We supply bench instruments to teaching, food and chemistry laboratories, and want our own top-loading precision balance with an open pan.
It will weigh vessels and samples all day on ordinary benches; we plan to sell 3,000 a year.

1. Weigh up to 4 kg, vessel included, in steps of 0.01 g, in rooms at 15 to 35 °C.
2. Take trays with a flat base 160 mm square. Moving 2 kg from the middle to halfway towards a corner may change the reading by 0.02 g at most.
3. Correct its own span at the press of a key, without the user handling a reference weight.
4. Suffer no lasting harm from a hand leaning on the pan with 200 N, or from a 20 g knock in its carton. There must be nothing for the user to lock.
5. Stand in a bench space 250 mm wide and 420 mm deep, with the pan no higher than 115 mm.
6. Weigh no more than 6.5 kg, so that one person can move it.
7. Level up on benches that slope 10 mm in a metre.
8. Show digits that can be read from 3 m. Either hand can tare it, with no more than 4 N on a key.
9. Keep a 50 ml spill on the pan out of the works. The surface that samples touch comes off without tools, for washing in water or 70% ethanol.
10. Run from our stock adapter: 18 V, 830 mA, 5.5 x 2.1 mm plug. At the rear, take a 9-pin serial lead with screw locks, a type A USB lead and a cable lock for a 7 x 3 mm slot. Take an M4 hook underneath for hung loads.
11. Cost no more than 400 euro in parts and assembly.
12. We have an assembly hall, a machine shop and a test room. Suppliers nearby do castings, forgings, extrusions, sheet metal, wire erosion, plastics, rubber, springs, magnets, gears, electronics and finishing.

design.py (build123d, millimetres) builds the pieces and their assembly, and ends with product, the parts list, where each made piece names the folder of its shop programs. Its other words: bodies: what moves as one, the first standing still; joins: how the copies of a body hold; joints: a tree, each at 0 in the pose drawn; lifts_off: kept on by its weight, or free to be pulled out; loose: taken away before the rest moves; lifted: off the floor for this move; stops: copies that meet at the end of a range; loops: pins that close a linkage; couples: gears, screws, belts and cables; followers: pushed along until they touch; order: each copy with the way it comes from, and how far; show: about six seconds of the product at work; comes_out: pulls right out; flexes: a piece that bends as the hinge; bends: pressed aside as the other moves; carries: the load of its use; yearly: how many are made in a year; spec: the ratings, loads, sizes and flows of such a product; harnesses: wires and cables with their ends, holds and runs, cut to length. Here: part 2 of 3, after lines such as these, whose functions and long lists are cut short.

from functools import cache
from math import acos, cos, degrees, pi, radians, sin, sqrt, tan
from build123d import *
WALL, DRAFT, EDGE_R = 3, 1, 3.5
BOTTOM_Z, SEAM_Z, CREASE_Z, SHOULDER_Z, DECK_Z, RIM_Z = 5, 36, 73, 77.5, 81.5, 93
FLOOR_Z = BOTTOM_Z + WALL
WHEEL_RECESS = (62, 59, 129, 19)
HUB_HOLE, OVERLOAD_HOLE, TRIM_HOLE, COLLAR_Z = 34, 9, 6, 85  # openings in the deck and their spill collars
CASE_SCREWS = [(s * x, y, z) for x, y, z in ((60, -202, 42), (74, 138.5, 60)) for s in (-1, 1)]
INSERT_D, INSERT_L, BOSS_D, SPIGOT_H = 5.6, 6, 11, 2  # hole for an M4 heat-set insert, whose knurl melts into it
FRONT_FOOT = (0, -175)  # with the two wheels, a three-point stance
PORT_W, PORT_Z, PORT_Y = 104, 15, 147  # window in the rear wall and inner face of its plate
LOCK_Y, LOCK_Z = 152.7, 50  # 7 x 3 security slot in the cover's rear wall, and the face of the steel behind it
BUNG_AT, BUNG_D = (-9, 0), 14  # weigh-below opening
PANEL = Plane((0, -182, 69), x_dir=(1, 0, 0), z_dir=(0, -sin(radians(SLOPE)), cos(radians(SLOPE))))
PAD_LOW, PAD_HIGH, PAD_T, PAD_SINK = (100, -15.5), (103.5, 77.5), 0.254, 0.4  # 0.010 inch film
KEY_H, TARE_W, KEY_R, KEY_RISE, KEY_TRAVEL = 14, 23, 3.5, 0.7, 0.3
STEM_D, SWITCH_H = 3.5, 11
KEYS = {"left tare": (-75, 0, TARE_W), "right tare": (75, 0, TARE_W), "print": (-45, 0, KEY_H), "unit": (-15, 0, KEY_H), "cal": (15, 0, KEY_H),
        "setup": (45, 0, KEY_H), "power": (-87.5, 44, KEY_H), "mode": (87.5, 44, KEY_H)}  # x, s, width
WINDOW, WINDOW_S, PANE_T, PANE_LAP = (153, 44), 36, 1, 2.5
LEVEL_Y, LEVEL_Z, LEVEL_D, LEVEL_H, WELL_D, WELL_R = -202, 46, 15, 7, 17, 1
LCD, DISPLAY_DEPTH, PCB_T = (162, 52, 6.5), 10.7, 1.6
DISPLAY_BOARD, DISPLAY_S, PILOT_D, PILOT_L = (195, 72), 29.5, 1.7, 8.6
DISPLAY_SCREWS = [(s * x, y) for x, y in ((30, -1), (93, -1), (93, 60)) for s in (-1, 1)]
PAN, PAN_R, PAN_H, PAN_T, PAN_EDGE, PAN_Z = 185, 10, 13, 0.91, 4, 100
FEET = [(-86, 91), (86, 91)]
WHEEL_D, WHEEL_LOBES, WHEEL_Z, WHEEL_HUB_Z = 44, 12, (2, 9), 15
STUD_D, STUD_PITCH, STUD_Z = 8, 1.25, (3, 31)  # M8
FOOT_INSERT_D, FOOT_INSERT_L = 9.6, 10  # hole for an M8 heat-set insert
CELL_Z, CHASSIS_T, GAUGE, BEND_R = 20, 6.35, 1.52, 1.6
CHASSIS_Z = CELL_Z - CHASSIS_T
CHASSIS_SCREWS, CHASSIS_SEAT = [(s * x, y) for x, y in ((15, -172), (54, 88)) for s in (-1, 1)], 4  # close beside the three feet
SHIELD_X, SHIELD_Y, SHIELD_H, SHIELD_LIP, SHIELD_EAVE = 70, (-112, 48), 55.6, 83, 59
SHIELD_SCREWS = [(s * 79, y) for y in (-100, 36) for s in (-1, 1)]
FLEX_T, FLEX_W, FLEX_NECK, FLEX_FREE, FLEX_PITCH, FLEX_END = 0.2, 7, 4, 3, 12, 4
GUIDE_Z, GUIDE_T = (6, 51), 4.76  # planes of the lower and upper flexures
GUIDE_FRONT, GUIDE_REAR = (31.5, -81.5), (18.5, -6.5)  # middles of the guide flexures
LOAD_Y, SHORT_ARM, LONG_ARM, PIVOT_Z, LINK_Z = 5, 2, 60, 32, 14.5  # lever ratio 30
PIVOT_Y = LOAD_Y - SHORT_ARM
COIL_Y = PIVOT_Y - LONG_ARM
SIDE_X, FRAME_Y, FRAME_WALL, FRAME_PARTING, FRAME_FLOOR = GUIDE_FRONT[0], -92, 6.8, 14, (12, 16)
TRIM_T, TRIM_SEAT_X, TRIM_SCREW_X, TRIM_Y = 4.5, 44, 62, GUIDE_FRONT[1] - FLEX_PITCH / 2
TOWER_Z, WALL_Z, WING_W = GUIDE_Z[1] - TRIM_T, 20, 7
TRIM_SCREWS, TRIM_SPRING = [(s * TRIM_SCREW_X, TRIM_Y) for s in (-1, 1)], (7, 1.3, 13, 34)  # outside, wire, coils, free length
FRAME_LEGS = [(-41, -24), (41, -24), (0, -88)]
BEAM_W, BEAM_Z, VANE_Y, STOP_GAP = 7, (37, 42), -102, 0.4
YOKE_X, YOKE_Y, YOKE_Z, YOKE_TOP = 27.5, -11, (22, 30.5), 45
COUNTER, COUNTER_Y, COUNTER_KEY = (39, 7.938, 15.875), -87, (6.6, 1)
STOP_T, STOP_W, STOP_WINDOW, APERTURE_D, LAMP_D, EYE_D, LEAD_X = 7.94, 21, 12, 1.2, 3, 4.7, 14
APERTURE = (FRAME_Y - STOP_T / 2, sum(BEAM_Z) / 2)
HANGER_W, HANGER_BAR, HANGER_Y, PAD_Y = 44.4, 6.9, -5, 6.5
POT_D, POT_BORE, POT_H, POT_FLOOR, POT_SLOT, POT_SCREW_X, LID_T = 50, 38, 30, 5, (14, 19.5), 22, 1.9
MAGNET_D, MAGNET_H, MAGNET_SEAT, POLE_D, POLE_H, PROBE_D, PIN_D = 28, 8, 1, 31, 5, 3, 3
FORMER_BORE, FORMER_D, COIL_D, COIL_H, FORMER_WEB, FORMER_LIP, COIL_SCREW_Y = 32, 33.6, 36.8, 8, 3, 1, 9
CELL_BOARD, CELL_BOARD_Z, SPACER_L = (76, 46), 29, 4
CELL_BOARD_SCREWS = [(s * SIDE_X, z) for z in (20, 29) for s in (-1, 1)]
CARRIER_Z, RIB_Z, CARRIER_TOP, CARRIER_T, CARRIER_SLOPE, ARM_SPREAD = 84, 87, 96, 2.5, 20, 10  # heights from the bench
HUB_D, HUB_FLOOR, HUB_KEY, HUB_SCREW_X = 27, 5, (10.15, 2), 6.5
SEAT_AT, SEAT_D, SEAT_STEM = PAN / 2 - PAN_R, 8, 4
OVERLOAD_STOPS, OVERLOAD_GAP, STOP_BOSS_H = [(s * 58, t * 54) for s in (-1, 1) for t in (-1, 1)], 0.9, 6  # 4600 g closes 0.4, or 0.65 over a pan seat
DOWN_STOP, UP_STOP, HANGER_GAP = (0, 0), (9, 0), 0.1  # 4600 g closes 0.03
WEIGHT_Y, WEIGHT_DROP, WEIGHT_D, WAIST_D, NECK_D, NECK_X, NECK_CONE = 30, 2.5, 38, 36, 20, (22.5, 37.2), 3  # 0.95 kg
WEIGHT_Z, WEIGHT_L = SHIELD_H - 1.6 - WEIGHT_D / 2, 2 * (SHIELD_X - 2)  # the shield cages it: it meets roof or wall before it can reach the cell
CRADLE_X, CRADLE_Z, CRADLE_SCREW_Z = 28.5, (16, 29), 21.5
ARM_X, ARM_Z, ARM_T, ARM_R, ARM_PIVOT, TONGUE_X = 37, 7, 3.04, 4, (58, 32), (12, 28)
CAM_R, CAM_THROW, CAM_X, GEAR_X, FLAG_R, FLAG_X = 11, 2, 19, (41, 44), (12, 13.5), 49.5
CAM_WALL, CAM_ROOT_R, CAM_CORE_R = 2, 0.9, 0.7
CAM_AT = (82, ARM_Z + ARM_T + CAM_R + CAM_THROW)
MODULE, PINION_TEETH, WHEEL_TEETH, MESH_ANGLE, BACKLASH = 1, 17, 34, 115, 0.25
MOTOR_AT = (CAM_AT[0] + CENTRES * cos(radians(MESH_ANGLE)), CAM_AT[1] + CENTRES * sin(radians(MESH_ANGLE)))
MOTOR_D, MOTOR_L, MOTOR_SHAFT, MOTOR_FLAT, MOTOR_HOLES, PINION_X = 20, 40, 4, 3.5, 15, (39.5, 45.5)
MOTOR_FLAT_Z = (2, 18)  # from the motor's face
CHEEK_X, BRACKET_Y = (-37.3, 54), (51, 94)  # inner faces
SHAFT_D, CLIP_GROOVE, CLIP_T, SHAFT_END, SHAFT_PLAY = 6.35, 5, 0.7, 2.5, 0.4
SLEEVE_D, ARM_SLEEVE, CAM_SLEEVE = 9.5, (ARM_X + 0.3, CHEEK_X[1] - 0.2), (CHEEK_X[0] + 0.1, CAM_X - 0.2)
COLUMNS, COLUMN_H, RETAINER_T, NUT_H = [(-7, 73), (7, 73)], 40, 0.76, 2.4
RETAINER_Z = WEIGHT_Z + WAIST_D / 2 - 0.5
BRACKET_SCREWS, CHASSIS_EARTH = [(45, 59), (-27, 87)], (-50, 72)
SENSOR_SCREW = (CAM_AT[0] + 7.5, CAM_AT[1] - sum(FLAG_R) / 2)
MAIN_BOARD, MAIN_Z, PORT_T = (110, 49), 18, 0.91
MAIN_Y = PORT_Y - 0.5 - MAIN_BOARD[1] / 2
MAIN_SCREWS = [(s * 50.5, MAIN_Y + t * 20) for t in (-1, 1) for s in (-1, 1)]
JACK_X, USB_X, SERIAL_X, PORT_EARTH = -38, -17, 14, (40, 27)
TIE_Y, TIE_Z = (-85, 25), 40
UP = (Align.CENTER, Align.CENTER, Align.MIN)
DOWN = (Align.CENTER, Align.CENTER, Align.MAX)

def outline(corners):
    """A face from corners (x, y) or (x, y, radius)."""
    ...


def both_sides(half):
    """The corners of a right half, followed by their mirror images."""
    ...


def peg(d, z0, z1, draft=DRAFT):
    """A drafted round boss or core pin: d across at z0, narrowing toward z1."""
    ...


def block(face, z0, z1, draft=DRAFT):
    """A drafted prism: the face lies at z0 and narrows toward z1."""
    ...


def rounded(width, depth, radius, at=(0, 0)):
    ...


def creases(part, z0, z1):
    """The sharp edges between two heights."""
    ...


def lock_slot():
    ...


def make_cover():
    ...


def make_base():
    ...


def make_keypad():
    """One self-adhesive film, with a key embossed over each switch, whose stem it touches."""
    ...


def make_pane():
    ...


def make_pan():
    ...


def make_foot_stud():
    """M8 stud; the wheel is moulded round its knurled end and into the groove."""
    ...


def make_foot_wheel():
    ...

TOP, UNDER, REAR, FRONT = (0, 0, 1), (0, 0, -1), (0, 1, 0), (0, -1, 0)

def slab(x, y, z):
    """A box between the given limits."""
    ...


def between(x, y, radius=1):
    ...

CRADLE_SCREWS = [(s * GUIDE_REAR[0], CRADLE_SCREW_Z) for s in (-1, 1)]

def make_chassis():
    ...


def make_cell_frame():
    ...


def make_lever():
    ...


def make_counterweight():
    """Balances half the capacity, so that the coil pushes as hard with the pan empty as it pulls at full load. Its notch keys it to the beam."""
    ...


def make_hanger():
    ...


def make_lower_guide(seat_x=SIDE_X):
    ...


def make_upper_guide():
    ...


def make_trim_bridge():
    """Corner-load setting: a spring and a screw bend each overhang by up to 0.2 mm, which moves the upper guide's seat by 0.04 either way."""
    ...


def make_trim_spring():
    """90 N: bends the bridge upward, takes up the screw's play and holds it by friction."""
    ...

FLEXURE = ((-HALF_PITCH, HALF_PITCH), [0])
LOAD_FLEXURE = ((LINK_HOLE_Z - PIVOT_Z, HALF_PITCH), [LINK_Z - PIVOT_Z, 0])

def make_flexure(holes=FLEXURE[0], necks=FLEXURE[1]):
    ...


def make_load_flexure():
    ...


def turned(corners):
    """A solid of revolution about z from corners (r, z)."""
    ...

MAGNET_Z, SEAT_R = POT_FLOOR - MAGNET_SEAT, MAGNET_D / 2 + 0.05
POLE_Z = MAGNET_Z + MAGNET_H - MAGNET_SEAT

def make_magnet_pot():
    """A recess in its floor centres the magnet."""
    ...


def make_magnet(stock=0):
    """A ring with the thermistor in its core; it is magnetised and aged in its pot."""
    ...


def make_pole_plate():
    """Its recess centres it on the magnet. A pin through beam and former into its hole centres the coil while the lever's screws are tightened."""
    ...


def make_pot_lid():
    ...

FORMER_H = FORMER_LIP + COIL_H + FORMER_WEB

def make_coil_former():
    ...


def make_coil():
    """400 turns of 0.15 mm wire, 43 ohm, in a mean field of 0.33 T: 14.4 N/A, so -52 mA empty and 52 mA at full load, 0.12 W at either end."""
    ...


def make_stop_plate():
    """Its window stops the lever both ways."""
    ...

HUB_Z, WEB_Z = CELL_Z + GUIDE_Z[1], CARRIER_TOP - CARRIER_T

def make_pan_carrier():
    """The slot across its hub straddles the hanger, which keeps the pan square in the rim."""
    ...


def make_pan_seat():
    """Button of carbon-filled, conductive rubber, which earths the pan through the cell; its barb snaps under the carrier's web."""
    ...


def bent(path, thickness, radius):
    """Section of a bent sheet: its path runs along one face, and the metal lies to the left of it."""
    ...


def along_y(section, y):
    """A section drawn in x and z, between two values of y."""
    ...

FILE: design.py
def along_x(section, x):
    """A section drawn in y and z, between two values of x."""
    return Solid.extrude(Plane.YZ.offset(x[0]) * section, (x[1] - x[0], 0, 0))


def cross_hole(d, at, x):
    return Solid.make_cylinder(d / 2, x[1] - x[0], Plane((x[0], *at), z_dir=(1, 0, 0)))


def vee(centre_z, top):
    """Corners, from the rear, of a square notch that seats the weight's neck at that height."""
    apex = centre_z - NECK_D / sqrt(2)
    return [(WEIGHT_Y + top - apex, top, 1), (WEIGHT_Y, apex, 2), (WEIGHT_Y - top + apex, top, 1)]


def make_shield():
    """Screens the cell, cages the weight, and takes the overload screws close to its walls."""
    x, top, (front, rear) = SHIELD_X + GAUGE, SHIELD_H + GAUGE, SHIELD_Y
    path = [(SHIELD_LIP, GAUGE), (x, GAUGE), (x, top), (-x, top), (-x, GAUGE), (-SHIELD_LIP, GAUGE)]
    with BuildPart() as shield:
        add(along_y(bent(path, GAUGE, BEND_R), (front, SHIELD_EAVE)))
        add(along_x(outline([(front, -1), (rear, -1), (rear, 10, 5), (SHIELD_EAVE, 40, 5), (SHIELD_EAVE, top), (front, top)]), (-90, 90)), mode=Mode.INTERSECT)
        for places, d in ((SHIELD_SCREWS, 3.6), (TRIM_SCREWS, 5), ([(0, 0)], HUB_HOLE)):
            with Locations(places):
                Hole(d / 2)
    return shield.part


def make_port_plate():
    """Cut-outs: barrel jack 5.5 x 2.1, USB type A, 9-pin D-sub with locks 25 apart. Its upstand backs the lock slot."""
    board, half, upstand = MAIN_Z + PCB_T, PORT_W / 2, LOCK_Y - PORT_T
    with BuildPart() as plate:
        add(along_x(bent([(PORT_Y + 7.5, SEAM_Z), (PORT_Y, SEAM_Z), (PORT_Y, FLOOR_Z)], PORT_T, PORT_T), (-half - 8, half + 8)))
        add(along_y(outline(both_sides([(half + 8, FLOOR_Z, 1), (half + 8, SEAM_Z - 6, 1), (half - 0.5, SEAM_Z - 6, 1), (half - 0.5, SEAM_Z + 1)])), (PORT_Y - 1, PORT_Y + 9)), mode=Mode.INTERSECT)
        add(slab((-12, 12), (PORT_Y + 3, PORT_Y + 9), (SEAM_Z - 2, SEAM_Z)), mode=Mode.SUBTRACT)
        add(along_x(bent([(upstand, LOCK_Z + 6), (upstand, SEAM_Z), (PORT_Y + 3, SEAM_Z)], PORT_T, PORT_T), (-10.5, 10.5)))
        add(lock_slot(), mode=Mode.SUBTRACT)
        with BuildSketch(Plane.XZ.offset(-PORT_Y)):
            add([rounded(10, 12, 0.5, (JACK_X, board + 5.5)), rounded(16, 9, 0.5, (USB_X, board + 3.8)), rounded(32, 13.4, 0.5, (SERIAL_X, board + 6.2))])
            with Locations(PORT_EARTH):
                Circle(3.4 / 2)
        extrude(amount=2, both=True, mode=Mode.SUBTRACT)
    return plate.part


def make_cradle():
    low, top = CRADLE_Z
    end = WEIGHT_Y + 13
    with BuildPart() as cradle:
        extrude(bent([(-CRADLE_X, end), (-CRADLE_X, PAD_Y), (CRADLE_X, PAD_Y), (CRADLE_X, end)], GAUGE, BEND_R), top)
        add(along_x(outline([(PAD_Y, low), (15, low, 2), (24, low - 4, 3), (end, low - 4, 4), (end, top, 1), *vee(WEIGHT_Z - WEIGHT_DROP, top), (PAD_Y, top)]), (-40, 40)), mode=Mode.INTERSECT)
        with Locations([Plane((x, PAD_Y, z), z_dir=FRONT) for x, z in CRADLE_SCREWS]):
            Hole(3.4 / 2, 2 * GAUGE)
    return cradle.part


def weight_profile():
    """Corners (r, z) of one half, from its middle. The cones centre it on the lift arm, and stand clear once that drops."""
    r, neck, end = WEIGHT_D / 2, NECK_D / 2, WEIGHT_L / 2
    return [(WAIST_D / 2, NECK_X[0]), (neck, NECK_X[0]), (neck, NECK_X[1]), (neck + NECK_CONE, NECK_X[1] + NECK_CONE),
            (r, NECK_X[1] + NECK_CONE), (r, end - 1), (r - 1, end), (0, end)]


def make_weight():
    return turned([(r, -z) for r, z in weight_profile()][::-1] + weight_profile())


def make_lift_arm():
    """A horn in front of each notch keeps the weight from climbing toward the cell."""
    y, z = ARM_PIVOT
    top, rear, front, low = WEIGHT_Z - 3, y + 6, WEIGHT_Y - 16, ARM_Z + ARM_T + ARM_R + 1
    *notch, (horn, _, _) = vee(WEIGHT_Z, top)
    side = [(front, low, 3), (y - 11, low, 0.8), (y - 11, ARM_Z), (rear, ARM_Z), (rear, z + 6, 5), (y - 6, z + 6, 4), (y - 6, top, 1.5),
            *notch, (horn, top, 1), (horn, WEIGHT_Z + 3, 1.5), (front, WEIGHT_Z + 3, 1.5)]
    with BuildPart() as arm:
        add(along_y(bent([(-ARM_X, 45), (-ARM_X, ARM_Z), (ARM_X, ARM_Z), (ARM_X, 45)], ARM_T, ARM_R), (front, rear)))
        add(along_x(outline(side), (-40, 40)), mode=Mode.INTERSECT)
        with BuildSketch(Plane.XY.offset(ARM_Z)):  # the tongue under the cam, with a round root
            (x0, x1), end = TONGUE_X, CAM_AT[0] + 6
            add(outline([(x0 - 2, rear - 1), (x1 + 1.8, rear - 1), (x1 + 1.8, rear), (x1, rear, 1.5), (x1, end, 2), (x0, end, 2), (x0, rear, 1.5), (x0 - 2, rear)]))
        extrude(amount=ARM_T)
        add(cross_hole(SHAFT_D + 0.2, ARM_PIVOT, (-40, 40)), mode=Mode.SUBTRACT)
    return arm.part


MOTOR_X = CHEEK_X[1] + GAUGE
MOTOR_SCREWS = [(MOTOR_AT[0] + s * MOTOR_HOLES / 2, MOTOR_AT[1]) for s in (-1, 1)]


def make_drive_bracket():
    left, (y0, y1), top = CHEEK_X[0] - GAUGE, BRACKET_Y, MOTOR_AT[1] + 8
    with BuildPart() as bracket:
        add(along_y(bent([(left, ARM_PIVOT[1] + 7), (left, 0), (MOTOR_X, 0), (MOTOR_X, top)], GAUGE, BEND_R), BRACKET_Y))
        add(along_x(outline([(y0, -1), (y1, -1), (y1, top, 8), (y0, top, 8)]), (-50, 60)), mode=Mode.INTERSECT)
        with Locations(COLUMNS + BRACKET_SCREWS):
            Hole(3.4 / 2, 2 * GAUGE)
        add([*[cross_hole(SHAFT_D + 0.2, at, (-50, 60)) for at in (ARM_PIVOT, CAM_AT)], cross_hole(7.2, MOTOR_AT, (50, 60)),
             *[cross_hole(2.9, at, (50, 60)) for at in (*MOTOR_SCREWS, SENSOR_SCREW)]], mode=Mode.SUBTRACT)
    return bracket.part


SHAFT_X = CHEEK_X[0] - GAUGE - SHAFT_PLAY - CLIP_T - SHAFT_END
SHAFT_L = MOTOR_X + SHAFT_PLAY + CLIP_T + SHAFT_END - SHAFT_X


def make_shaft():
    r, groove, edge = SHAFT_D / 2, CLIP_GROOVE / 2, SHAFT_END + CLIP_T + 0.05
    end = [(0, 0), (r - 0.4, 0), (r, 0.4), (r, SHAFT_END), (groove, SHAFT_END), (groove, edge), (r, edge)]
    return turned(end + [(x, SHAFT_L - z) for x, z in end][::-1])


def gear(teeth):
    """Involute outline, 20 degrees, with a tooth on +x."""
    pitch = MODULE * teeth / 2
    base, root, tip = pitch * cos(radians(20)), pitch - 1.25 * MODULE, pitch + MODULE
    involute = lambda r: tan(acos(base / r)) - acos(base / r)
    half = lambda r: (pi * MODULE - BACKLASH) / 4 / pitch + involute(pitch) - involute(max(r, base))
    at = lambda r, angle: (r * cos(angle), r * sin(angle))
    with BuildSketch(mode=Mode.PRIVATE) as sketch:
        with BuildLine():
            for k in range(teeth):
                a, step = 2 * pi * k / teeth, 2 * pi / teeth
                for s in (-1, 1):
                    Line(at(root, a + s * half(root)), at(base, a + s * half(base)))
                    ThreePointArc(*[at(r, a + s * half(r)) for r in (base, pitch, tip)])
                Line(at(tip, a - half(tip)), at(tip, a + half(tip)))
                Line(at(root, a + half(root)), at(root, a + step - half(root)))
        make_face()
    return sketch.face()


def make_cam_wheel():
    """Gear, eccentric and sensor flag in one; z runs along the shaft, and the eccentric points to -y."""
    (g0, g1), floor, end, eccentric = GEAR_X, CAM_X + CAM_WALL, CHEEK_X[1] - 0.3, Pos(Y=-CAM_THROW)
    with BuildPart() as wheel:
        extrude(Pos(Z=g0) * Rot(Z=MESH_ANGLE) * gear(WHEEL_TEETH), g1 - g0, dir=TOP)
        add(eccentric * peg(2 * CAM_R + 0.25, g0, CAM_X, 0.5))
        with BuildPart():
            add(peg(2 * FLAG_R[1], g1, FLAG_X))
            add([peg(2 * FLAG_R[0], FLAG_X, g1), block(between((0, 20), (-20, 20)), FLAG_X, g1)], mode=Mode.SUBTRACT)
        web = wheel.faces().filter_by(Plane.XY).filter_by_position(Axis.Z, g0 - 0.1, g1 + 0.1)
        fillet([edge for face in web for root in face.inner_wires() for edge in root.edges()], CAM_ROOT_R)
        with BuildPart(mode=Mode.SUBTRACT) as hollow:  # cored from the gear's side, round the hub and a rib under the parked weight
            add(eccentric * peg(2 * (CAM_R - CAM_WALL), g1, floor, 0.5))
            add([peg(SHAFT_D + 4.2, floor, g1, 0.5), block(between((-1.1, 1.1), (-CAM_THROW - CAM_R, 0), 0.4), floor, g1, 0.5)], mode=Mode.SUBTRACT)
            fillet(creases(hollow.part, floor, g0), CAM_CORE_R)
        add(peg(SHAFT_D + 3.6, g1, end, 0.5))
        add([peg(SHAFT_D + 0.6, CAM_X, g0, 0.5), peg(SHAFT_D + 0.42, end, g0, 0.5)], mode=Mode.SUBTRACT)
    return wheel.part


def flatted(d, flat):
    with BuildSketch(mode=Mode.PRIVATE) as section:
        Circle(d / 2)
        split(bisect_by=Plane.YZ.offset(flat - d / 2), keep=Keep.BOTTOM)
    return section.face()


def make_pinion():
    """Driven by the shaft's flat, between the flat's shoulder and a push-on ring; a gap between two teeth faces the wheel."""
    with BuildPart() as pinion:
        extrude(Pos(Z=PINION_X[0]) * Rot(Z=MESH_ANGLE + 180 + 180 / PINION_TEETH) * gear(PINION_TEETH), PINION_X[1] - PINION_X[0], dir=TOP)
        with BuildPart(mode=Mode.SUBTRACT):
            add(peg(12, PINION_X[0], PINION_X[1] - 2))
            add(peg(7.6, PINION_X[1] - 2, PINION_X[0]), mode=Mode.SUBTRACT)
        add(peg(7.6, PINION_X[1], MOTOR_X - MOTOR_FLAT_Z[0] - 0.2))
        extrude(Pos(Z=PINION_X[0]) * flatted(MOTOR_SHAFT + 0.1, MOTOR_FLAT + 0.1), MOTOR_FLAT_Z[1], dir=TOP, mode=Mode.SUBTRACT)
    return pinion.part


def make_retainer():
    """Leaf spring, set on its two screws so that the parked weight lifts it by half a millimetre: about 6 N."""
    y = COLUMNS[0][1]
    with BuildPart() as leaf:
        extrude(outline(both_sides([(12, WEIGHT_Y - 6, 4), (20, y - 6, 10), (20, y + 6, 3)])), RETAINER_T)
        with Locations(COLUMNS):
            Hole(3.4 / 2)
    return leaf.part


def board(size, holes, d=3.2):
    with BuildPart(mode=Mode.PRIVATE) as pcb:
        extrude(rounded(*size, 2), PCB_T)
        with Locations(holes):
            Hole(d / 2)
    return pcb.part


MAIN_HOLES = [(x, y - MAIN_Y) for x, y in MAIN_SCREWS]
CELL_HOLES = [(x, z - CELL_BOARD_Z) for x, z in CELL_BOARD_SCREWS]
DISPLAY_HOLES = [(x, s - DISPLAY_S) for x, s in DISPLAY_SCREWS]


def make_main_board():
    return board(MAIN_BOARD, MAIN_HOLES + [(SERIAL_X + s * 12.5, MAIN_BOARD[1] / 2 - 4.9) for s in (-1, 1)])


def make_cell_board():
    return board(CELL_BOARD, CELL_HOLES)


def make_display_board():
    return board(DISPLAY_BOARD, DISPLAY_HOLES, 2.5)


# ---------------------------------------------------------------- bought parts
def tube(d, bore, z0, z1):
    return turned([(bore / 2, z0), (d / 2, z0), (d / 2, z1), (bore / 2, z1)])


def pan_screw(d, length):
    """ISO 7045, and tapping screws with the same head."""
    head, high = {2.2: (4.2, 1.8), 2.5: (5, 2.1), 2.9: (5.5, 2.4), 3: (5.6, 2.4), 4: (8, 3.1)}[d]
    tip = [(0.3, -length), (d / 2, 0.8 * d - length)] if d in (2.2, 2.9) else [(0.38 * d, -length), (d / 2, 0.12 * d - length)]
    with BuildPart() as screw:
        add(turned([(0, -length), *tip, (d / 2, 0), (head / 2, 0), (head / 2, 0.45 * high), (0.3 * head, high), (0, high)]))
        with Locations(Pos(Z=high), Pos(Z=high) * Rot(Z=90)):
            Box(0.5 * head, 0.2 * d, 0.6 * high, align=DOWN, mode=Mode.SUBTRACT)
    return screw.part


def nut(d, flats, height):
    with BuildPart() as hexagon:
        with BuildSketch():
            RegularPolygon(flats / 2, 6, major_radius=False)
            Circle(d / 2, mode=Mode.SUBTRACT)
        extrude(amount=height)
    return hexagon.part


def socket_screw(d, length, head=0):
    """ISO 4762, or without a head ISO 4026."""
    with BuildPart() as screw:
        add(turned([(0, -length), (0.385 * d, -length), (d / 2, 0.12 * d - length), (d / 2, 0), *[(head / 2, 0), (head / 2, d)] * (head > 0), (0, d if head else 0)]))
        with BuildSketch(Plane.XY.offset(d if head else 0)):
            RegularPolygon(1.25 if head else 1, 6, major_radius=False)
        extrude(amount=-d / 2, mode=Mode.SUBTRACT)
    return screw.part


def make_clip():
    with BuildPart() as clip:
        add(tube(11, CLIP_GROOVE, 0, CLIP_T))
        extrude(outline(both_sides([(2.1, 0), (2.1, 2.5), (3, 6)])), CLIP_T, mode=Mode.SUBTRACT)
    return clip.part


def make_column():
    with BuildPart() as column:
        with BuildSketch():
            RegularPolygon(5.5 / 2, 6, major_radius=False)
        extrude(amount=COLUMN_H)
        Cylinder(1.5, 6, align=DOWN)
        with Locations((0, 0, COLUMN_H)):
            Hole(1.5, 8)
    return column.part


def make_motor():
    """Gear motor; z runs from its face into its body."""
    with BuildPart() as motor:
        Cylinder(MOTOR_D / 2, MOTOR_L, align=UP)
        Cylinder(3.5, 1, align=DOWN)
        with GridLocations(MOTOR_HOLES, 0, 2, 1):
            Cylinder(1.25, 4.5, align=UP, mode=Mode.SUBTRACT)
        Cylinder(MOTOR_SHAFT / 2 + 0.03, 16, mode=Mode.SUBTRACT)
    return motor.part


def make_motor_shaft():
    with BuildPart() as shaft:
        near, far = MOTOR_FLAT_Z
        extrude(Pos(Z=-near) * flatted(MOTOR_SHAFT, MOTOR_FLAT), far - near, dir=UNDER)
        add(turned([(0, -near), (MOTOR_SHAFT / 2, -near), (MOTOR_SHAFT / 2, 7.9), (0, 7.9)]))
    return shaft.part


def make_cam_sensor():
    """Slotted light barrier with a screw tab; the origin is on the bracket's cheek, on the flag's path."""
    with BuildPart() as sensor:
        add([slab((-8, 0), (-2.5, 2.5), (-5.5, 5.5)), slab((-1.5, 0), (0, 10.5), (-3, 3))])
        add([slab((-8, -3.5), (-3, 3), (-1.7, 1.7)), cross_hole(2.7, (SENSOR_SCREW[0] - CAM_AT[0], 0), (-2, 0))], mode=Mode.SUBTRACT)
    return sensor.part


def make_optic(d, leads, pitch):
    """Lamp or photodiode, looking along z from its flange, with its leads bent toward the cell board."""
    bend, reach = STOP_W / 2 - LEAD_X, STOP_T / 2 + SPACER_L
    with BuildPart() as optic:
        add(turned([(0, -1), (d / 2 + 0.4, -1), (d / 2 + 0.4, 0), (d / 2, 0), (d / 2, 4, 1), (0, 4)]))
        with GridLocations(0, pitch, 1, leads):
            add([slab((-0.25, 0.25), (-0.25, 0.25), (bend, 0)), slab((-0.25, reach), (-0.25, 0.25), (bend - 0.25, bend + 0.25))])
    return optic.part


def make_switch():
    with BuildPart() as switch:
        Box(6, 6, 3.6, align=UP)
        with Locations((0, 0, 3.6)):
            Hole(3.6 / 2, 2.6)
    return switch.part


def make_switch_stem():
    return turned([(0, 1 + KEY_TRAVEL), (STEM_D / 2, 1 + KEY_TRAVEL), (STEM_D / 2, SWITCH_H, 0.3), (0, SWITCH_H)])


def make_level():
    """The ring on its glass is what the bubble is centred in."""
    r = LEVEL_D / 2
    return turned([(0, 0), (r, 0), (r, LEVEL_H, 0.5), (4.2, LEVEL_H), (4, LEVEL_H - 0.3), (3.8, LEVEL_H), (0, LEVEL_H)])


def make_bung(d):
    r = d / 2
    return turned([(0, -1), (r + 2, -1), (r + 2, 0), (r, 0), (r, WALL), (r + 0.6, WALL), (r - 0.4, WALL + 1), (r - 1.5, WALL + 1), (r - 1.5, 0.5), (0, 0.5)])


def make_tie_mount():
    with BuildPart() as mount:
        add([slab((-6.5, 6.5), (-6.5, 6.5), (0, 1)), slab((-4, 4), (-2, 2), (0, 4))])
        add(slab((-2.2, 2.2), (-3, 3), (1, 2.8)), mode=Mode.SUBTRACT)
    return mount.part


# ---------------------------------------------------------------- places
CELL = Pos(Z=CELL_Z)
FLIP, ALONG_X, FACING_FRONT = Rot(Y=180), Plane.YZ.location, Plane.XZ.location
FACING_REAR = Plane((0, 0, 0), x_dir=(-1, 0, 0), z_dir=REAR).location
POT_Z = FRAME_FLOOR[1]
POT = CELL * Pos(0, COIL_Y, POT_Z)
FORMER = CELL * Pos(0, COIL_Y, BEAM_Z[0] - FORMER_H)
BOARD_Y = FRAME_Y - STOP_T - SPACER_L
CELL_BOARD_AT = CELL * Pos(0, BOARD_Y, CELL_BOARD_Z) * FACING_FRONT
LAMP, EYE = (CELL * Plane((s * STOP_W / 2, *APERTURE), x_dir=FRONT, z_dir=(-s, 0, 0)).location for s in (1, -1))
# Solder terminals on the drafted flanks of lever and frame, either side of the pivot
TERMINALS = [CELL * Pos(SIDE_X + width / 2 - (z - parting) * tan(radians(DRAFT)), PIVOT_Y - 4, z) * Rot(Y=90 - DRAFT)
             for width, parting, z in ((BEAM_W, YOKE_Z[0], PIVOT_Z - 5), (FRAME_WALL, FRAME_PARTING, PIVOT_Z + 5))]
ON_PANEL = PANEL.location
UNDER_PANEL = ON_PANEL * Pos(Z=-DISPLAY_DEPTH)
CAM_SENSOR = CELL * Pos(CHEEK_X[1], CAM_AT[0], SENSOR_SCREW[1])
TIE_MOUNTS = [Pos(s * (SHIELD_X + GAUGE), y, TIE_Z) * Rot(Y=s * 90) * Rot(Z=90) for s in (-1, 1) for y in TIE_Y]

# Each flexure with the bodies that its two ends are clamped to
FLEXURES = [(CELL * Pos(s * x, y, z) * side, ends) for z, side, guide, seat_x in zip(GUIDE_Z, (FLIP, Pos()), ("lower guide", "upper guide"), (SIDE_X, TRIM_SEAT_X))
            for (x, y), ends in (((seat_x, GUIDE_FRONT[1]), ("frame", guide)), (GUIDE_REAR, (guide, "hanger"))) for s in (-1, 1)]
FLEXURES += [(CELL * Pos(s * SIDE_X, PIVOT_Y, PIVOT_Z) * FACING_REAR, ("lever", "frame")) for s in (-1, 1)]
LINK = CELL * Pos(0, LOAD_Y, PIVOT_Z) * FACING_REAR
CLAMPS = [(at * Pos(0, y, FLEX_T), body) for at, ends in FLEXURES for y, body in zip(FLEXURE[0], ends)]
CLAMPS += [(LINK * Pos(0, y, FLEX_T), body) for y, body in zip(LOAD_FLEXURE[0], ("hanger", "lever"))]

if __name__ == "__main__":
    m3x5, m3x6, m3x8, m3x10, m3x16, m3x20 = (pan_screw(3, length) for length in (5, 6, 8, 10, 16, 20))
    m4x10, m4x12, m25x5, st22, st29 = (pan_screw(*size) for size in ((4, 10), (4, 12), (2.5, 5), (2.2, 9.5), (2.9, 9.5)))
    m3_nut, thin_nut, set_screw, trim_screw = nut(3, 5.5, NUT_H), nut(4, 7, 2), socket_screw(4, 20), socket_screw(3, 40, 5.5)
    flexure, shaft, wheel, stud, seat = make_flexure(), make_shaft(), make_foot_wheel(), make_foot_stud(), make_pan_seat()
    washer, spacer, clip, trim_spring = tube(7, 3.2, 0, 0.5), tube(6, 3.2, 0, SPACER_L), make_clip(), make_trim_spring()
    insert, foot_insert = tube(INSERT_D, 4, -INSERT_L, 0), tube(FOOT_INSERT_D, STUD_D, -FOOT_INSERT_L, 0)
    plug, terminal = make_bung(TRIM_HOLE), Box(5, 6, 0.3, align=UP)
    switch, stem, column, tie_mount = make_switch(), make_switch_stem(), make_column(), make_tie_mount()
    assembly = Compound(children=[
        Pos() * make_base(),  # Base-1
        Pos() * make_cover(),  # Cover-1
        *[Pos(x, y, z) * FLIP * insert for x, y, z in CASE_SCREWS],  # Insert
        *[Pos(x, y, z - WALL) * FLIP * m4x10 for x, y, z in CASE_SCREWS],  # Case screw
        *[Pos(x, y, WHEEL_RECESS[3]) * FLIP * foot_insert for x, y in FEET],  # Foot insert
        *[Pos(x, y) * stud for x, y in FEET],  # Foot stud
        *[Pos(x, y) * wheel for x, y in FEET],  # Foot wheel
        Pos(*FRONT_FOOT, BOTTOM_Z) * peg(16, 0, -BOTTOM_Z, 14.5),  # Rubber foot-1
        Pos(*BUNG_AT, BOTTOM_Z) * make_bung(BUNG_D),  # Bung-1
        *[Pos(x, y, DECK_Z) * FLIP * plug for x, y in TRIM_SCREWS],  # Trim plug
        ON_PANEL * Pos(Z=-PAD_SINK) * make_keypad(),  # Keypad-1
        ON_PANEL * Pos(0, WINDOW_S, -PAD_SINK - PANE_T) * make_pane(),  # Pane-1
        Pos(0, LEVEL_Y, LEVEL_Z) * make_level(),  # Bubble level-1
        UNDER_PANEL * Pos(0, DISPLAY_S, -PCB_T) * make_display_board(),  # Display board-1
        UNDER_PANEL * Pos(0, WINDOW_S) * Box(*LCD, align=UP),  # Display-1
        *[UNDER_PANEL * Pos(x, s) * switch for x, s, _ in KEYS.values()],  # Key switch
        *[UNDER_PANEL * Pos(x, s) * stem for x, s, _ in KEYS.values()],  # Key stem
        *[UNDER_PANEL * Pos(x, s, -PCB_T) * FLIP * st22 for x, s in DISPLAY_SCREWS],  # Display screw
        Pos(0, MAIN_Y, MAIN_Z) * make_main_board(),  # Main board-1
        *[Pos(x, y, MAIN_Z + PCB_T) * st29 for x, y in MAIN_SCREWS],  # Board screw
        Pos() * make_port_plate(),  # Port plate-1
        *[at * m3x6 for at in (Pos(PORT_EARTH[0], PORT_Y + PORT_T, PORT_EARTH[1]) * FACING_REAR, CELL * Pos(CHASSIS_EARTH))],  # Earth screw
        Pos(PORT_EARTH[0], PORT_Y, PORT_EARTH[1]) * FACING_FRONT * m3_nut,  # Earth nut-1
        CELL * make_chassis(),  # Chassis-1
        *[Pos(x, y, CHASSIS_Z - CHASSIS_SEAT) * FLIP * m4x10 for x, y in CHASSIS_SCREWS],  # Chassis screw
        *[Pos(x, y, CHASSIS_Z) * FLIP * m4x12 for x, y in FRAME_LEGS],  # Frame screw
        CELL * Pos(*DOWN_STOP, GUIDE_Z[0] - HANGER_GAP - 16) * FLIP * socket_screw(4, 16),  # Down stop-1
        Pos(*UP_STOP, CHASSIS_Z - HANGER_GAP) * FLIP * pan_screw(4, 20),  # Up stop-1
        *[CELL * Pos(*at, z) * FLIP * thin_nut for at, z in ((DOWN_STOP, -CHASSIS_T), (UP_STOP, GUIDE_Z[0]))],  # Stop nut
        CELL * make_shield(),  # Shield-1
        *[CELL * Pos(x, y, GAUGE) * m3x6 for x, y in SHIELD_SCREWS],  # Shield screw
        *[at * tie_mount for at in TIE_MOUNTS],  # Tie mount
        CELL * make_cell_frame(),  # Cell frame-1
        POT * make_magnet_pot(),  # Magnet pot-1
        POT * Pos(Z=MAGNET_Z) * make_magnet(),  # Magnet-1
        POT * Pos(Z=POLE_Z) * make_pole_plate(),  # Pole plate-1
        POT * Pos(Z=POT_H) * make_pot_lid(),  # Pot lid-1
        POT * Cylinder(PROBE_D / 2, POLE_Z - 1, align=UP),  # Thermistor-1
        *[CELL * Pos(s * POT_SCREW_X, COIL_Y, FRAME_FLOOR[0]) * FLIP * m3x10 for s in (-1, 1)],  # Pot screw
        *[POT * Pos(s * POT_SCREW_X, 0, POT_H + LID_T) * m3x8 for s in (-1, 1)],  # Lid screw
        FORMER * make_coil_former(),  # Coil former-1
        FORMER * Pos(Z=FORMER_LIP) * make_coil(),  # Coil-1
        CELL * make_lever(),  # Lever-1
        *[CELL * Pos(0, y, BEAM_Z[1]) * m3x8 for y in (COIL_Y - COIL_SCREW_Y, COIL_Y + COIL_SCREW_Y)],  # Coil screw
        CELL * Pos(0, COUNTER_Y, BEAM_Z[0]) * make_counterweight(),  # Counterweight-1
        CELL * Pos(0, COUNTER_Y, BEAM_Z[1]) * m3x10,  # Counterweight screw-1
        *[at * terminal for at in TERMINALS],  # Terminal
        CELL * make_hanger(),  # Hanger-1
        CELL * Pos(0, TRIM_Y, TOWER_Z) * make_trim_bridge(),  # Trim bridge-1
        *[CELL * Pos(s * SIDE_X, TRIM_Y, GUIDE_Z[1]) * m3x10 for s in (-1, 1)],  # Bridge screw
        *[CELL * Pos(x, y, WALL_Z) * trim_spring for x, y in TRIM_SCREWS],  # Trim spring
        *[CELL * Pos(x, y, GUIDE_Z[1]) * trim_screw for x, y in TRIM_SCREWS],  # Trim screw
        CELL * Pos(Z=GUIDE_Z[0]) * make_lower_guide(),  # Lower guide-1
        CELL * Pos(Z=GUIDE_Z[1] - GUIDE_T) * make_upper_guide(),  # Upper guide-1
        *[at * flexure for at, _ in FLEXURES],  # Flexure
        LINK * make_load_flexure(),  # Load flexure-1
        *[at * washer for at, _ in CLAMPS],  # Washer
        *[at * Pos(Z=0.5) * m3x5 for at, _ in CLAMPS],  # Flexure screw
        CELL * Pos(Y=FRAME_Y) * FACING_FRONT * make_stop_plate(),  # Stop plate-1
        LAMP * make_optic(LAMP_D, 2, 2.54),  # Lamp-1
        EYE * make_optic(EYE_D, 3, 1.27),
        *[CELL * Pos(x, FRAME_Y - STOP_T, z) * FACING_FRONT * spacer for x, z in CELL_BOARD_SCREWS],  # Spacer
        CELL_BOARD_AT * make_cell_board(),  # Cell board-1
        *[CELL_BOARD_AT * Pos(x, y, PCB_T) * m3x20 for x, y in CELL_HOLES],  # Cell board screw
        CELL * make_cradle(),  # Cradle-1
        *[CELL * Pos(x, PAD_Y + GAUGE, z) * FACING_REAR * m3x8 for x, z in CRADLE_SCREWS],  # Cradle screw
        Pos() * make_pan_carrier(),  # Pan carrier-1
        *[Pos(s * HUB_SCREW_X, 0, HUB_Z + HUB_FLOOR) * m4x12 for s in (-1, 1)],  # Carrier screw
        *[Pos(s * SEAT_AT, t * SEAT_AT, CARRIER_TOP) * seat for s in (-1, 1) for t in (-1, 1)],  # Pan seat
        *[CELL * Pos(x, y, SHIELD_H + GAUGE + OVERLOAD_GAP + 20) * set_screw for x, y in OVERLOAD_STOPS],  # Overload screw
        *[Pos(x, y, CARRIER_TOP) * thin_nut for x, y in OVERLOAD_STOPS],  # Overload nut
        Pos(Z=PAN_Z - PAN_H) * make_pan(),  # Pan-1
        CELL * make_drive_bracket(),  # Drive bracket-1
        *[CELL * Pos(x, y, GAUGE) * m3x6 for x, y in BRACKET_SCREWS],  # Bracket screw
        CELL * Pos(MOTOR_X, *MOTOR_AT) * ALONG_X * make_motor(),  # Gear motor-1
        CELL * Pos(MOTOR_X, *MOTOR_AT) * ALONG_X * make_motor_shaft(),  # Motor shaft-1
        *[CELL * Pos(CHEEK_X[1], *at) * Rot(Y=-90) * m25x5 for at in MOTOR_SCREWS],  # Drive screw
        CELL * Pos(0, *MOTOR_AT) * ALONG_X * make_pinion(),  # Pinion-1
        CELL * Pos(PINION_X[0] - 0.1, *MOTOR_AT) * ALONG_X * tube(9, MOTOR_SHAFT - 0.05, -0.8, 0),  # Pinion ring-1
        CELL * Pos(0, *CAM_AT) * ALONG_X * make_cam_wheel(),  # Cam wheel-1
        CAM_SENSOR * make_cam_sensor(),  # Cam sensor-1
        CELL * Pos(CHEEK_X[1] - 1.5, *SENSOR_SCREW) * Rot(Y=-90) * pan_screw(2.5, 6),  # Sensor screw-1
        CELL * Pos(MOTOR_X, *SENSOR_SCREW) * ALONG_X * nut(2.5, 5, 2),  # Sensor nut-1
        CELL * make_lift_arm(),  # Lift arm-1
        *[CELL * Pos(SHAFT_X, *at) * ALONG_X * shaft for at in (ARM_PIVOT, CAM_AT)],  # Shaft
        *[CELL * Pos(x, *at) * ALONG_X * Rot(Z=180) * clip for at in (ARM_PIVOT, CAM_AT) for x in (SHAFT_X + SHAFT_END + 0.025, MOTOR_X + SHAFT_PLAY - 0.025)],  # Clip
        CELL * Pos(0, *ARM_PIVOT) * ALONG_X * tube(SLEEVE_D, SHAFT_D + 0.2, *ARM_SLEEVE),  # Arm sleeve-1
        CELL * Pos(0, *CAM_AT) * ALONG_X * tube(SLEEVE_D, SHAFT_D + 0.2, *CAM_SLEEVE),  # Cam sleeve-1
        CELL * Pos(0, WEIGHT_Y, WEIGHT_Z) * ALONG_X * make_weight(),  # Calibration weight-1
        CELL * Pos(Z=RETAINER_Z) * make_retainer(),  # Retainer-1
        *[CELL * Pos(x, y, GAUGE) * column for x, y in COLUMNS],  # Column
        *[CELL * Pos(x, y, GAUGE + COLUMN_H) * m3_nut for x, y in COLUMNS],  # Lock nut
        *[CELL * Pos(x, y, RETAINER_Z - NUT_H) * m3_nut for x, y in COLUMNS],  # Clamp nut
        *[CELL * Pos(x, y, RETAINER_Z + RETAINER_T) * m3x16 for x, y in COLUMNS],  # Setting screw
    ])

# ---------------------------------------------------------------- product
def named(piece, *numbers):
    return [f"{piece}-{n}" for n in numbers]


def first(piece, count):
    return named(piece, *range(1, count + 1))


def point(place, x=0, y=0, z=0):
    return [round(v, 3) for v in (place * Pos(x, y, z)).position]


def made(name, material, finish, **more):
    return {name: {"folder": name.lower().replace(" ", "_"), "material": material, "finish": finish, **more}}


def put(copies, way=None, travel=30, **more):
    return {"put": [copies] if isinstance(copies, str) else copies, **({"from": list(way), "travel": travel} if way else {}), **more}


def clamps_of(body):
    return [f"{piece}-{k}" for k, (_, on) in enumerate(CLAMPS, 1) if on == body for piece in ("Washer", "Flexure screw")]


def clamp_steps(flexures, numbers, way):
    return [put(flexures, way, 8), put(named("Washer", *numbers), way, 8), put(named("Flexure screw", *numbers), way, 12)]


def hinge(name, on, moves, at, **more):
    return {"name": name, "type": "hinge", "on": on, "moves": moves, "at": at, "axis": [1, 0, 0], **more}


def thread(male, d, pitch, z0, z1):
    return {"male": male, "d": d, "pitch": pitch, "from": [0, 0, z0], "to": [0, 0, z1]}


def harness(name, after, ends, run, nets, wire, amps, holds=None):
    """One run between two ends, wired pin for pin."""
    colours = ("red", "black", "yellow", "green", "blue", "white", "brown", "orange", "violet", "grey") if " " in nets else ("green",)
    a, b = ends
    return {"name": name, "after": after, "ends": ends, "holds": holds or {}, "runs": [[a, *run, b]],
            "wires": [[net, f"{a}.{k}", f"{b}.{k}", f"{wire} {colour}", amps] for k, (net, colour) in enumerate(zip(nets.split(), colours), 1)]}


def socket(board, ref):
    return {"board": f"{board} board-1", "ref": ref}


def leads(copy, at, out, row, pitch):
    return {"on": copy, "by": "lead", "at": at, "out": list(out), "row": list(row), "pitch": pitch}


def soldered(k, y, out):
    return {**leads(f"Terminal-{k}", point(TERMINALS[k - 1], 0, y, 0.8), out, TOP, 2), "by": "solder"}


def glued(copy, at, along):
    return {"by": "glue", "on": copy, "at": point(CELL, *at), "along": list(along)}


def ring(copy, at, out, row):
    return {"on": copy, "by": "ring M3", "at": list(at), "out": list(out), "row": list(row)}


def ties(front, rear):
    return {name: {"tie": f"Tie mount-{k}", "at": point(TIE_MOUNTS[k - 1], z=5.5), "along": list(FRONT)} for name, k in (("rear tie", rear), ("front tie", front))}


LEFT, RIGHT, NORMAL, INWARD = (-1, 0, 0), (1, 0, 0), list(PANEL.z_dir), list(-PANEL.z_dir)
SWING = round(degrees(STOP_GAP / (PIVOT_Y - FRAME_Y + STOP_T)), 2)
GUIDE_RANGE = [s * 1.1 * SWING * SHORT_ARM / (GUIDE_REAR[1] - GUIDE_FRONT[1]) for s in (-1, 1)]
ARM_SWING = degrees(2 * CAM_THROW / (CAM_AT[0] - ARM_PIVOT[0]))
RATIO = WHEEL_TEETH / PINION_TEETH
FOOT_UP, FOOT_OUT = ((WHEEL_RECESS[3] - z) / STUD_PITCH * 360 for z in (WHEEL_HUB_Z, STUD_Z[1] + 0.5))
SIDES, CAPACITY, COIL_AMPS = ("left", "right"), 45.1, 0.055  # 4600 g in newtons
WHITE, STEEL, ZINC, ALUMINIUM = "#f2f2f0 plastic", "stainless steel", "zinc steel", "aluminium"
MOTOR = "gear motor 20 mm 12 V 0.1 A 30 rpm 300 N mm"
SWITCH = "tactile switch 6 x 6 x 11, 1.6 N, 0.3 mm"

product = {
    "name": "Top-loading precision balance 4600 g x 0.01 g",
    "yearly": 3000,
    "pieces": {
        **made("Base", "ABS", WHITE), **made("Cover", "ABS", WHITE), **made("Pan", "stainless steel 304", STEEL),
        **made("Keypad", "PET", "#101010 plastic", flexible=True), **made("Pane", "PC", "clear"),
        **made("Foot stud", "stainless steel 303", STEEL, threads=[thread(True, STUD_D, STUD_PITCH, WHEEL_HUB_Z - 2, STUD_Z[1])]),
        **made("Foot wheel", "ABS", "#0a62b4 plastic"),
        **made("Chassis", "mild steel S235", ZINC), **made("Shield", "galvanised steel DX51D", ZINC), **made("Port plate", "stainless steel 304", STEEL),
        **made("Cell frame", "aluminium A380", ALUMINIUM), **made("Lever", "aluminium A380", ALUMINIUM), **made("Hanger", "aluminium A380", ALUMINIUM),
        **made("Pan carrier", "aluminium A380", ALUMINIUM), **made("Pan seat", "rubber EPDM", "black rubber"),
        **made("Lower guide", "aluminium 6061-T6", ALUMINIUM), **made("Upper guide", "aluminium 6061-T6", ALUMINIUM), **made("Trim bridge", "aluminium 6061-T6", ALUMINIUM),
        **made("Stop plate", "aluminium 6061-T6", ALUMINIUM), **made("Cradle", "aluminium 5052-H32", ALUMINIUM),
        **made("Counterweight", "brass C360", "brass"), **made("Trim spring", "spring steel", ZINC),
        **made("Flexure", "beryllium copper", "copper", flexible=True), **made("Load flexure", "beryllium copper", "copper", flexible=True),
        **made("Magnet pot", "free-cutting steel 11SMnPb30", ZINC), **made("Pole plate", "free-cutting steel 11SMnPb30", ZINC),
        **made("Pot lid", "galvanised steel DX51D", ZINC), **made("Magnet", "magnet SmCo", "dark grey"),
        **made("Coil former", "aluminium 6061-T6", ALUMINIUM), **made("Coil", "copper winding", "copper"),
        **made("Calibration weight", "stainless steel 303", STEEL), **made("Shaft", "stainless steel 303", STEEL),
        **made("Drive bracket", "galvanised steel DX51D", ZINC), **made("Lift arm", "stainless steel 304", STEEL),
        **made("Cam wheel", "acetal (POM)", "white plastic"), **made("Pinion", "PA6", "black plastic"),
        **made("Retainer", "stainless spring steel 301", STEEL, flexible=True),
        **made("Main board", "FR4", "green"), **made("Cell board", "FR4", "green"), **made("Display board", "FR4", "green"),
        **{name: {"bought": "ISO7045 " + size} for size, names in {
            "M3x5": ("Flexure screw",), "M3x6": ("Shield screw", "Bracket screw", "Earth screw"), "M3x8": ("Lid screw", "Cradle screw"), "M3x10": ("Pot screw", "Bridge screw"),
            "M3x16": ("Setting screw",), "M3x20": ("Cell board screw",), "M4x10": ("Case screw", "Chassis screw"), "M4x12": ("Frame screw", "Carrier screw"), "M4x20": ("Up stop",),
            "M2.5x5": ("Drive screw",), "M2.5x6": ("Sensor screw",)}.items() for name in names},  # the drive's screws go in with thread lock
        **{name: {"bought": "ISO7045 " + size, "material": "brass", "finish": "brass"}  # the magnet must not pull on them
           for name, size in (("Coil screw", "M3x8"), ("Counterweight screw", "M3x10"))},
        "Lock nut": {"bought": "ISO4032 M3"}, "Clamp nut": {"bought": "ISO4032 M3"}, "Earth nut": {"bought": "ISO4032 M3"}, "Sensor nut": {"bought": "ISO4032 M2.5"},
        "Overload screw": {"bought": "ISO4026 M4x20"}, "Overload nut": {"bought": "ISO4035 M4"},
        "Down stop": {"bought": "ISO4026 M4x16"}, "Stop nut": {"bought": "ISO4035 M4"}, "Trim screw": {"bought": "ISO4762 M3x40"},
        "Board screw": {"bought": "TAPPING 2.9x9.5"}, "Display screw": {"bought": "TAPPING 2.2x9.5"},
        "Washer": {"bought": "ISO7089 M3"}, "Clip": {"bought": "DIN6799 5"}, "Rubber foot": {"bought": "FOOT 16x5"},
        "Insert": {"bought": "heat-set insert M4 x 6, for a 5.6 hole", "material": "brass", "finish": "brass", "grams": 0.6, "threads": [thread(False, 4, 0.7, 0, -INSERT_L)]},
        "Foot insert": {"bought": "heat-set insert M8 x 10, for a 9.6 hole", "material": "brass", "finish": "brass", "grams": 1.9,
                        "threads": [thread(False, STUD_D, STUD_PITCH, 0, -FOOT_INSERT_L)]},
        **{name: {"bought": f"spacer {SLEEVE_D} x {SHAFT_D + 0.2:g} x {x1 - x0:g}", "material": "PA6", "finish": "white plastic", "grams": grams}
           for name, (x0, x1), grams in (("Arm sleeve", ARM_SLEEVE, 0.7), ("Cam sleeve", CAM_SLEEVE, 2.3))},
        "Pinion ring": {"bought": "push-on retaining ring for a 4 mm shaft", "material": "spring steel", "finish": "blackened steel", "grams": 0.2},
        "Spacer": {"bought": "spacer 6 x 3.2 x 4", "material": "brass", "finish": "brass", "grams": 0.7},
        "Column": {"bought": "hexagon pillar M3 x 40, male and female", "material": "brass", "finish": "brass", "grams": 9,
                   "threads": [thread(True, 3, 0.5, 0, -6), thread(False, 3, 0.5, COLUMN_H, COLUMN_H - 8)]},
        "Bung": {"bought": "blanking plug 14 mm", "material": "rubber", "finish": "black rubber", "grams": 0.8},
        "Trim plug": {"bought": "blanking plug 6 mm", "material": "rubber", "finish": "black rubber", "grams": 0.2},
        "Terminal": {"bought": "bondable solder terminal, 2 poles, 5 x 6", "material": "FR4", "finish": "tin", "grams": 0.03},
        "Lamp": {"bought": "infrared LED 3 mm, 10 mA", "material": "epoxy", "finish": "clear", "grams": 0.15},
        "Photodiode": {"bought": "two-element photodiode in a TO-46 can, common cathode", "material": "steel", "finish": "tin", "grams": 0.3},
        "Tie mount": {"bought": "self-adhesive cable tie mount 13 x 13", "material": "PA6", "finish": "white plastic", "grams": 0.3},
        "Bubble level": {"bought": "circular bubble level 15 x 7", "material": "acrylic", "finish": "#c8ccc8 plastic", "grams": 1.5},
        "Display": {"bought": "backlit LCD display module, 24 mm digits, I2C, 5 V 0.3 W", "material": "glass", "finish": "#1c2233 plastic", "grams": 95},
        "Key switch": {"bought": SWITCH, "material": "PA6", "finish": "black plastic", "grams": 0.3},
        "Key stem": {"bought": SWITCH, "material": "PA6", "finish": "black plastic", "grams": 0.1},
        "Gear motor": {"bought": MOTOR, "material": "steel", "finish": ZINC, "grams": 44,
                       "threads": [{"male": False, "d": 2.5, "pitch": 0.45, "from": [s * MOTOR_HOLES / 2, 0, 0], "to": [s * MOTOR_HOLES / 2, 0, 4.5]} for s in (-1, 1)]},
        "Motor shaft": {"bought": MOTOR, "material": "steel", "finish": STEEL, "grams": 2},
        "Cam sensor": {"bought": "slotted optical sensor 5 V with leads", "material": "PC", "finish": "black plastic", "grams": 1},
        "Thermistor": {"bought": "NTC temperature sensor 10k, probe 3 x 10, with leads", "material": "epoxy", "finish": "black plastic", "grams": 0.2},
    },
    "bodies": {
        "frame": ["Base-1"],
        "lever": ["Lever-1", "Coil former-1", "Coil-1", *first("Coil screw", 2), "Counterweight-1", "Counterweight screw-1", "Terminal-1", *clamps_of("lever")],
        "link": ["Load flexure-1"],
        "lower guide": ["Lower guide-1", *clamps_of("lower guide")],
        "upper guide": ["Upper guide-1", *clamps_of("upper guide")],
        "hanger": ["Hanger-1", "Cradle-1", *first("Cradle screw", 2), "Pan carrier-1", *first("Carrier screw", 2), *first("Pan seat", 4),
                   *first("Overload screw", 4), *first("Overload nut", 4), "Up stop-1", "Stop nut-2", *named("Flexure", 3, 4, 7, 8), *clamps_of("hanger")],
        "pan": ["Pan-1"], "pinion": ["Pinion-1", "Pinion ring-1", "Motor shaft-1"], "cam": ["Cam wheel-1"], "lift arm": ["Lift arm-1"], "weight": ["Calibration weight-1"],
        **{f"{side} foot": [f"Foot stud-{k}", f"Foot wheel-{k}"] for k, side in enumerate(SIDES, 1)},
        **{f"{key} key": [f"Key stem-{k}"] for k, key in enumerate(KEYS, 1)},
    },
    "joins": [
        *[[copy, on, join] for copies, on, join in (
            (first("Insert", 4), "Cover-1", "press"), (first("Foot insert", 2), "Base-1", "press"), (["Rubber foot-1"], "Base-1", "glue"), (["Bung-1"], "Base-1", "snap"),
            (["Keypad-1", "Pane-1", "Bubble level-1"], "Cover-1", "glue"), (["Keypad-1"], "Pane-1", "glue"), (first("Trim plug", 2), "Cover-1", "snap"),
            (["Display-1"], "Display board-1", "glue"), (["Display-1", *first("Key switch", 8)], "Display board-1", "solder"),
            (first("Tie mount", 4), "Shield-1", "glue"), (["Magnet pot-1", "Pole plate-1"], "Magnet-1", "glue"), (["Thermistor-1"], "Magnet pot-1", "glue"),
            (["Coil-1"], "Coil former-1", "glue"), (["Terminal-1"], "Lever-1", "glue"), (["Terminal-2"], "Cell frame-1", "glue"),
            (["Lamp-1", "Photodiode-1"], "Stop plate-1", "glue"), (["Lamp-1", "Photodiode-1"], "Cell board-1", "solder"),
            (first("Pan seat", 4), "Pan carrier-1", "snap"), (["Pinion ring-1"], "Motor shaft-1", "press")) for copy in copies],
        *[[f"Foot wheel-{k}", f"Foot stud-{k}", "overmould"] for k in (1, 2)],
        *[[f"Clip-{k}", f"Shaft-{(k + 1) // 2}", "snap"] for k in range(1, 5)],
    ],
    "joints": [
        # The lever's and the guides' hinges are each a pair of flexures, of which one is named
        hinge("lever", "frame", "lever", point(CELL, 0, PIVOT_Y, PIVOT_Z), range=[-SWING, SWING], flexes="Flexure-9", holds_by="load"),
        hinge("link", "lever", "link", point(CELL, 0, LOAD_Y, PIVOT_Z), range=[-1.1 * SWING, 1.1 * SWING], flexes="Load flexure-1"),
        hinge("upper guide", "frame", "upper guide", point(CELL, 0, GUIDE_FRONT[1], GUIDE_Z[1]), range=GUIDE_RANGE, flexes="Flexure-5"),
        hinge("hanger", "upper guide", "hanger", point(CELL, 0, GUIDE_REAR[1], GUIDE_Z[1]), range=GUIDE_RANGE, flexes="Flexure-7"),
        hinge("lower guide", "frame", "lower guide", point(CELL, 0, GUIDE_FRONT[1], GUIDE_Z[0]), range=GUIDE_RANGE, flexes="Flexure-1"),
        {"name": "pan", "type": "slide", "on": "hanger", "moves": "pan", "at": [0, 0, PAN_Z], "axis": [0, 0, 1], "range": [0, 25], "loose": True},
        # The motor has no brake: its gearbox's friction holds the cam, which stops on a dead centre
        hinge("motor", "frame", "pinion", point(CELL, PINION_X[1], *MOTOR_AT), holds_by=["Gear motor-1", "Motor shaft-1"]),
        hinge("cam", "frame", "cam", point(CELL, GEAR_X[0], *CAM_AT)),
        hinge("lift arm", "frame", "lift arm", point(CELL, 0, *ARM_PIVOT), range=[0, ARM_SWING + 0.5]),
        # The weight has no track: it lies in the lift arm's notches, which carry it along a short arc
        {"name": "weight", "type": "slide", "on": "frame", "moves": "weight", "at": point(CELL, 0, WEIGHT_Y, WEIGHT_Z), "axis": [0, 0, 1], "range": [-WEIGHT_DROP, 0], "lifts_off": True},
        # In levelling a foot raises the balance itself, which is lifted only to take the foot out
        *[{"name": f"{side} foot", "type": "screw", "on": "frame", "moves": f"{side} foot", "at": [x, y, WHEEL_RECESS[3]], "axis": [0, 0, 1], "pitch": STUD_PITCH,
           "range": [FOOT_OUT, FOOT_UP], "comes_out": True, "lifted": True} for side, (x, y) in zip(SIDES, FEET)],
        *[{"name": f"{key} key", "type": "slide", "on": "frame", "moves": f"{key} key", "at": point(UNDER_PANEL, x, s, 3), "axis": INWARD, "range": [0, KEY_TRAVEL]}
          for key, (x, s, _) in KEYS.items()],
    ],
    "loops": [{"between": ["lower guide", "hanger"], "at": point(CELL, 0, GUIDE_REAR[1], GUIDE_Z[0]), "axis": [1, 0, 0], "flexes": "Flexure-3"},
              {"between": ["link", "hanger"], "at": point(CELL, 0, LOAD_Y, LINK_Z), "axis": [1, 0, 0], "flexes": "Load flexure-1"}],
    "couples": [{"follows": "cam", "drive": "motor", "ratio": -1 / RATIO, "between": ["Cam wheel-1", "Pinion-1"]}],
    "followers": [{"joint": "lift arm", "between": ["Lift arm-1", "Cam wheel-1"], "toward": 1},
                  {"joint": "weight", "between": ["Calibration weight-1", "Lift arm-1"], "toward": -1}],
    # The overload screws and the hanger's stops are met only when the carrier and the cell give, and so not listed
    "stops": [*[{"joint": "lever", "at": s * SWING, "between": ["Lever-1", "Stop plate-1"]} for s in (-1, 1)],
              {"joint": "weight", "at": -WEIGHT_DROP, "between": ["Calibration weight-1", "Cradle-1"]},
              *[{"joint": f"{side} foot", "at": FOOT_UP, "between": [f"Foot wheel-{k}", "Base-1"]} for k, side in enumerate(SIDES, 1)]],
    "bends": [["Retainer-1", "Calibration weight-1"]],
    "carries": [{"on": ["Pan-1"], "newtons": CAPACITY}],
